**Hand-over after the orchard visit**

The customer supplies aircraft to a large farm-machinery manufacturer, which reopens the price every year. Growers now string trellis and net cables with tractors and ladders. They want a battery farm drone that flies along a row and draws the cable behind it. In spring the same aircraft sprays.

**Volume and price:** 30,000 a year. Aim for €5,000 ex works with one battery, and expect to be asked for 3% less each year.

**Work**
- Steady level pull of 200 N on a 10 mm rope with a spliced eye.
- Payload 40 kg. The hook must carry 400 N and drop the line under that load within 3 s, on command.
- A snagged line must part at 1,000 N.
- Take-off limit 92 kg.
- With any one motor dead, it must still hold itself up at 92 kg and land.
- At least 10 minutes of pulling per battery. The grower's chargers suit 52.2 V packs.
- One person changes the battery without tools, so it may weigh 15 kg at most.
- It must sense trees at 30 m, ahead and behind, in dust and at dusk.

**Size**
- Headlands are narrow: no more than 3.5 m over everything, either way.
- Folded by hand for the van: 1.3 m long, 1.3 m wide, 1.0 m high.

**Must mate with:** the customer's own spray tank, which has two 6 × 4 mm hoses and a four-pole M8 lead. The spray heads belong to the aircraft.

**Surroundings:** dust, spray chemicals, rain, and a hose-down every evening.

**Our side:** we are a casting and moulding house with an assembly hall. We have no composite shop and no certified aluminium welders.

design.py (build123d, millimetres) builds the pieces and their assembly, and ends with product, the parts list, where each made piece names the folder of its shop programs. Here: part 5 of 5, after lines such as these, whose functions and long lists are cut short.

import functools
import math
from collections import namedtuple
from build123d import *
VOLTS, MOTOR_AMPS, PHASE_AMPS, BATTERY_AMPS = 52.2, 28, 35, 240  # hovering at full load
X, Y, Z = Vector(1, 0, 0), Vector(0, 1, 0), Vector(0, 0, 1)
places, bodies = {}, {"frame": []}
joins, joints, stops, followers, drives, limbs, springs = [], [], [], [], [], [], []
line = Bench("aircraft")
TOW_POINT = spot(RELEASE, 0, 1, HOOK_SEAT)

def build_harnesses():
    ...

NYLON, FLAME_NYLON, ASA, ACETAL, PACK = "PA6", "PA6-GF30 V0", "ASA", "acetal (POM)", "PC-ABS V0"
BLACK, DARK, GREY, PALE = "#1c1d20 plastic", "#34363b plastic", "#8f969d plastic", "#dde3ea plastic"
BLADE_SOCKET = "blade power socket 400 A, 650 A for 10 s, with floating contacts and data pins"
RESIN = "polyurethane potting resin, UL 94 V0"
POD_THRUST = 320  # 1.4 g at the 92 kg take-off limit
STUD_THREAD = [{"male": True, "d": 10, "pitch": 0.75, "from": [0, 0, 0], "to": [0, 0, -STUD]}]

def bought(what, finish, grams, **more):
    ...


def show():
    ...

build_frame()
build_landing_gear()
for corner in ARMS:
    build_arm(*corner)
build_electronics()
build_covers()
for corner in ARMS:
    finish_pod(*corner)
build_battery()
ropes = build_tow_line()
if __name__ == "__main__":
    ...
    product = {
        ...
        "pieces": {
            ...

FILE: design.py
            "Bridge rivet": bought("closed-end blind rivet ISO 15973 4 x 8", "aluminium", 0.6, set=True),
            "Rider rivet": {"bought": "RIVET 4x39"},
            "Button seal": {"bought": "ORING 14x1.5"},
            "ESC potting": bought(RESIN, BLACK, 2),
            "Hub potting": bought(RESIN, BLACK, 55),
            "Module receptacle": bought("floating board-to-board receptacle 2 x 16, 1 mm pitch, 8 GHz", BLACK, 2),
            "Module plug": bought("board-to-board plug 2 x 16, 1 mm pitch, 8 GHz", BLACK, 1.5),
            "Socket contact": bought(BLADE_SOCKET, "copper", 5, flexible=True),
            "Compass": bought("sealed compass with CAN terminator 12 V IP67", BLACK, 12),
            "Tank socket": bought("M8 panel socket, 4 poles, 60 V 4 A IP67, with lead and cap", BLACK, 8, threads=STUD_THREAD),
            "Tie mount": bought("self-adhesive cable tie mount 19 x 19", BLACK, 1, material=NYLON),
            "Washer M5": {"bought": "ISO7089 M5"},
            "Rivet": {"bought": "RIVET 5x39"},
            "Insert": {"bought": "INSERT M4x6"},
            "Button screw M3x12": {"bought": "ISO7380 M3x12"},
            "Button screw M3x6": {"bought": "ISO7380 M3x6"},
            "Button screw M3x8": {"bought": "ISO7380 M3x8"},
            "Button screw M4x10": {"bought": "ISO7380 M4x10"},
            "Button screw M4x14": {"bought": "ISO7380 M4x14"},
            "Button screw M4x6": {"bought": "ISO7380 M4x6"},
            "Button screw M4x8": {"bought": "ISO7380 M4x8"},
            "Button screw M5x30": {"bought": "ISO7380 M5x30"},
            "Button screw M5x40": {"bought": "ISO7380 M5x40"},
            "Button screw M5x8": {"bought": "ISO7380 M5x8"},
            "Cap screw M3x25": {"bought": "ISO4762 M3x25"},
            "Cap screw M3x30": {"bought": "ISO4762 M3x30"},
            "Cap screw M4x22": {"bought": "ISO4762 M4x22"},
            "Cap screw M5x14": {"bought": "ISO4762 M5x14"},
            "Cap screw M5x18": {"bought": "ISO4762 M5x18"},
            "Cap screw M5x35": {"bought": "ISO4762 M5x35"},
            "Cap screw M5x45": {"bought": "ISO4762 M5x45"},
            "Cap screw M6x14": {"bought": "ISO4762 M6x14"},
            "Countersunk screw M4x10": {"bought": "ISO10642 M4x10"},
            "Countersunk screw M5x20": {"bought": "ISO10642 M5x20"},
            "Tapping screw 2.9x25": {"bought": "TAPPING 2.9x25"},
            "Tapping screw 2.9x9.5": {"bought": "TAPPING 2.9x9.5"},
            "Tapping screw 3.5x13": {"bought": "TAPPING 3.5x13"},
            "Blade bolt": {"bought": "ISO7380 M8x30"},
            "Lock nut M5": {"bought": "ISO7040 M5"},
            "Lock nut M10": {"bought": "ISO7040 M10"},
            "Thin nut M10": {"bought": "ISO4035 M10x0.75"},
        },
        "bodies": bodies, "joins": joins, "joints": joints, "stops": stops, "followers": followers, "limbs": limbs, "springs": springs, "drives": drives,
        "tools": [{"on": "Release fork-1", "at": TOW_POINT, "payload_kg": 40}],
        "carries": [{"on": ["Release fork-1"], "newtons": 400}],
        "balances": True,
        # It hovers empty at 1050 rpm, and at 92 kg at 1350 rpm and 8.5 N m; a motor reaches its 4 kW at 2000 rpm, where its controller caps it.
        # Screws in metal threads carry a locking patch, and the boards a conformal coat; neither is listed
        # Rails. 52 V (58.8 V full), 100 A empty, 240 A loaded and 400 A for seconds: battery (its button and management unit switch and fuse
        #   the output), socket, power board, two AWG4 pairs, distribution board. Six converters of 1 A lie on that board:
        #   one of 28 V, three of 12 V, and two of 5 V, either of which keeps the flight controller alive.
        # Rotor motors: each plugged to its own ESC board by three AWG10 leads; 52 V by an AWG10 pair from an XT90 behind a 60 A fuse;
        #   commands by its side's CAN bus, and by a pulse line of its own if that fails.
        # Other CAN buses, each terminated at both ends: system (battery, modules, compass), spray (atomizers, tank) and sensor (radars, and
        #   stereo cameras, which send obstacle ranges only).
        # Atomizers (52 V, 3 A fuses): in the rear arms' harnesses. Tank socket: 52 V, 4 A fuse. Arm sensors and compass (12 V): in the frame's.
        # Radars (28 V), cameras, lamps and tow release (12 V): a cable each, behind its converter's current limit.
        # Antennas: coax to the distribution board beside their modules' plugs. The remote control or the battery button stops the drives.
        "harnesses": build_harnesses(),
        "cables": ropes,
        "order": line.steps,
        "show": show(),
        "spec": {"grams": 49000, "volts": VOLTS,
                 "loads": [{"on": f"Mount right-{k}", "newtons": POD_THRUST, "way": Z} for k in (1, 3)]},
    }
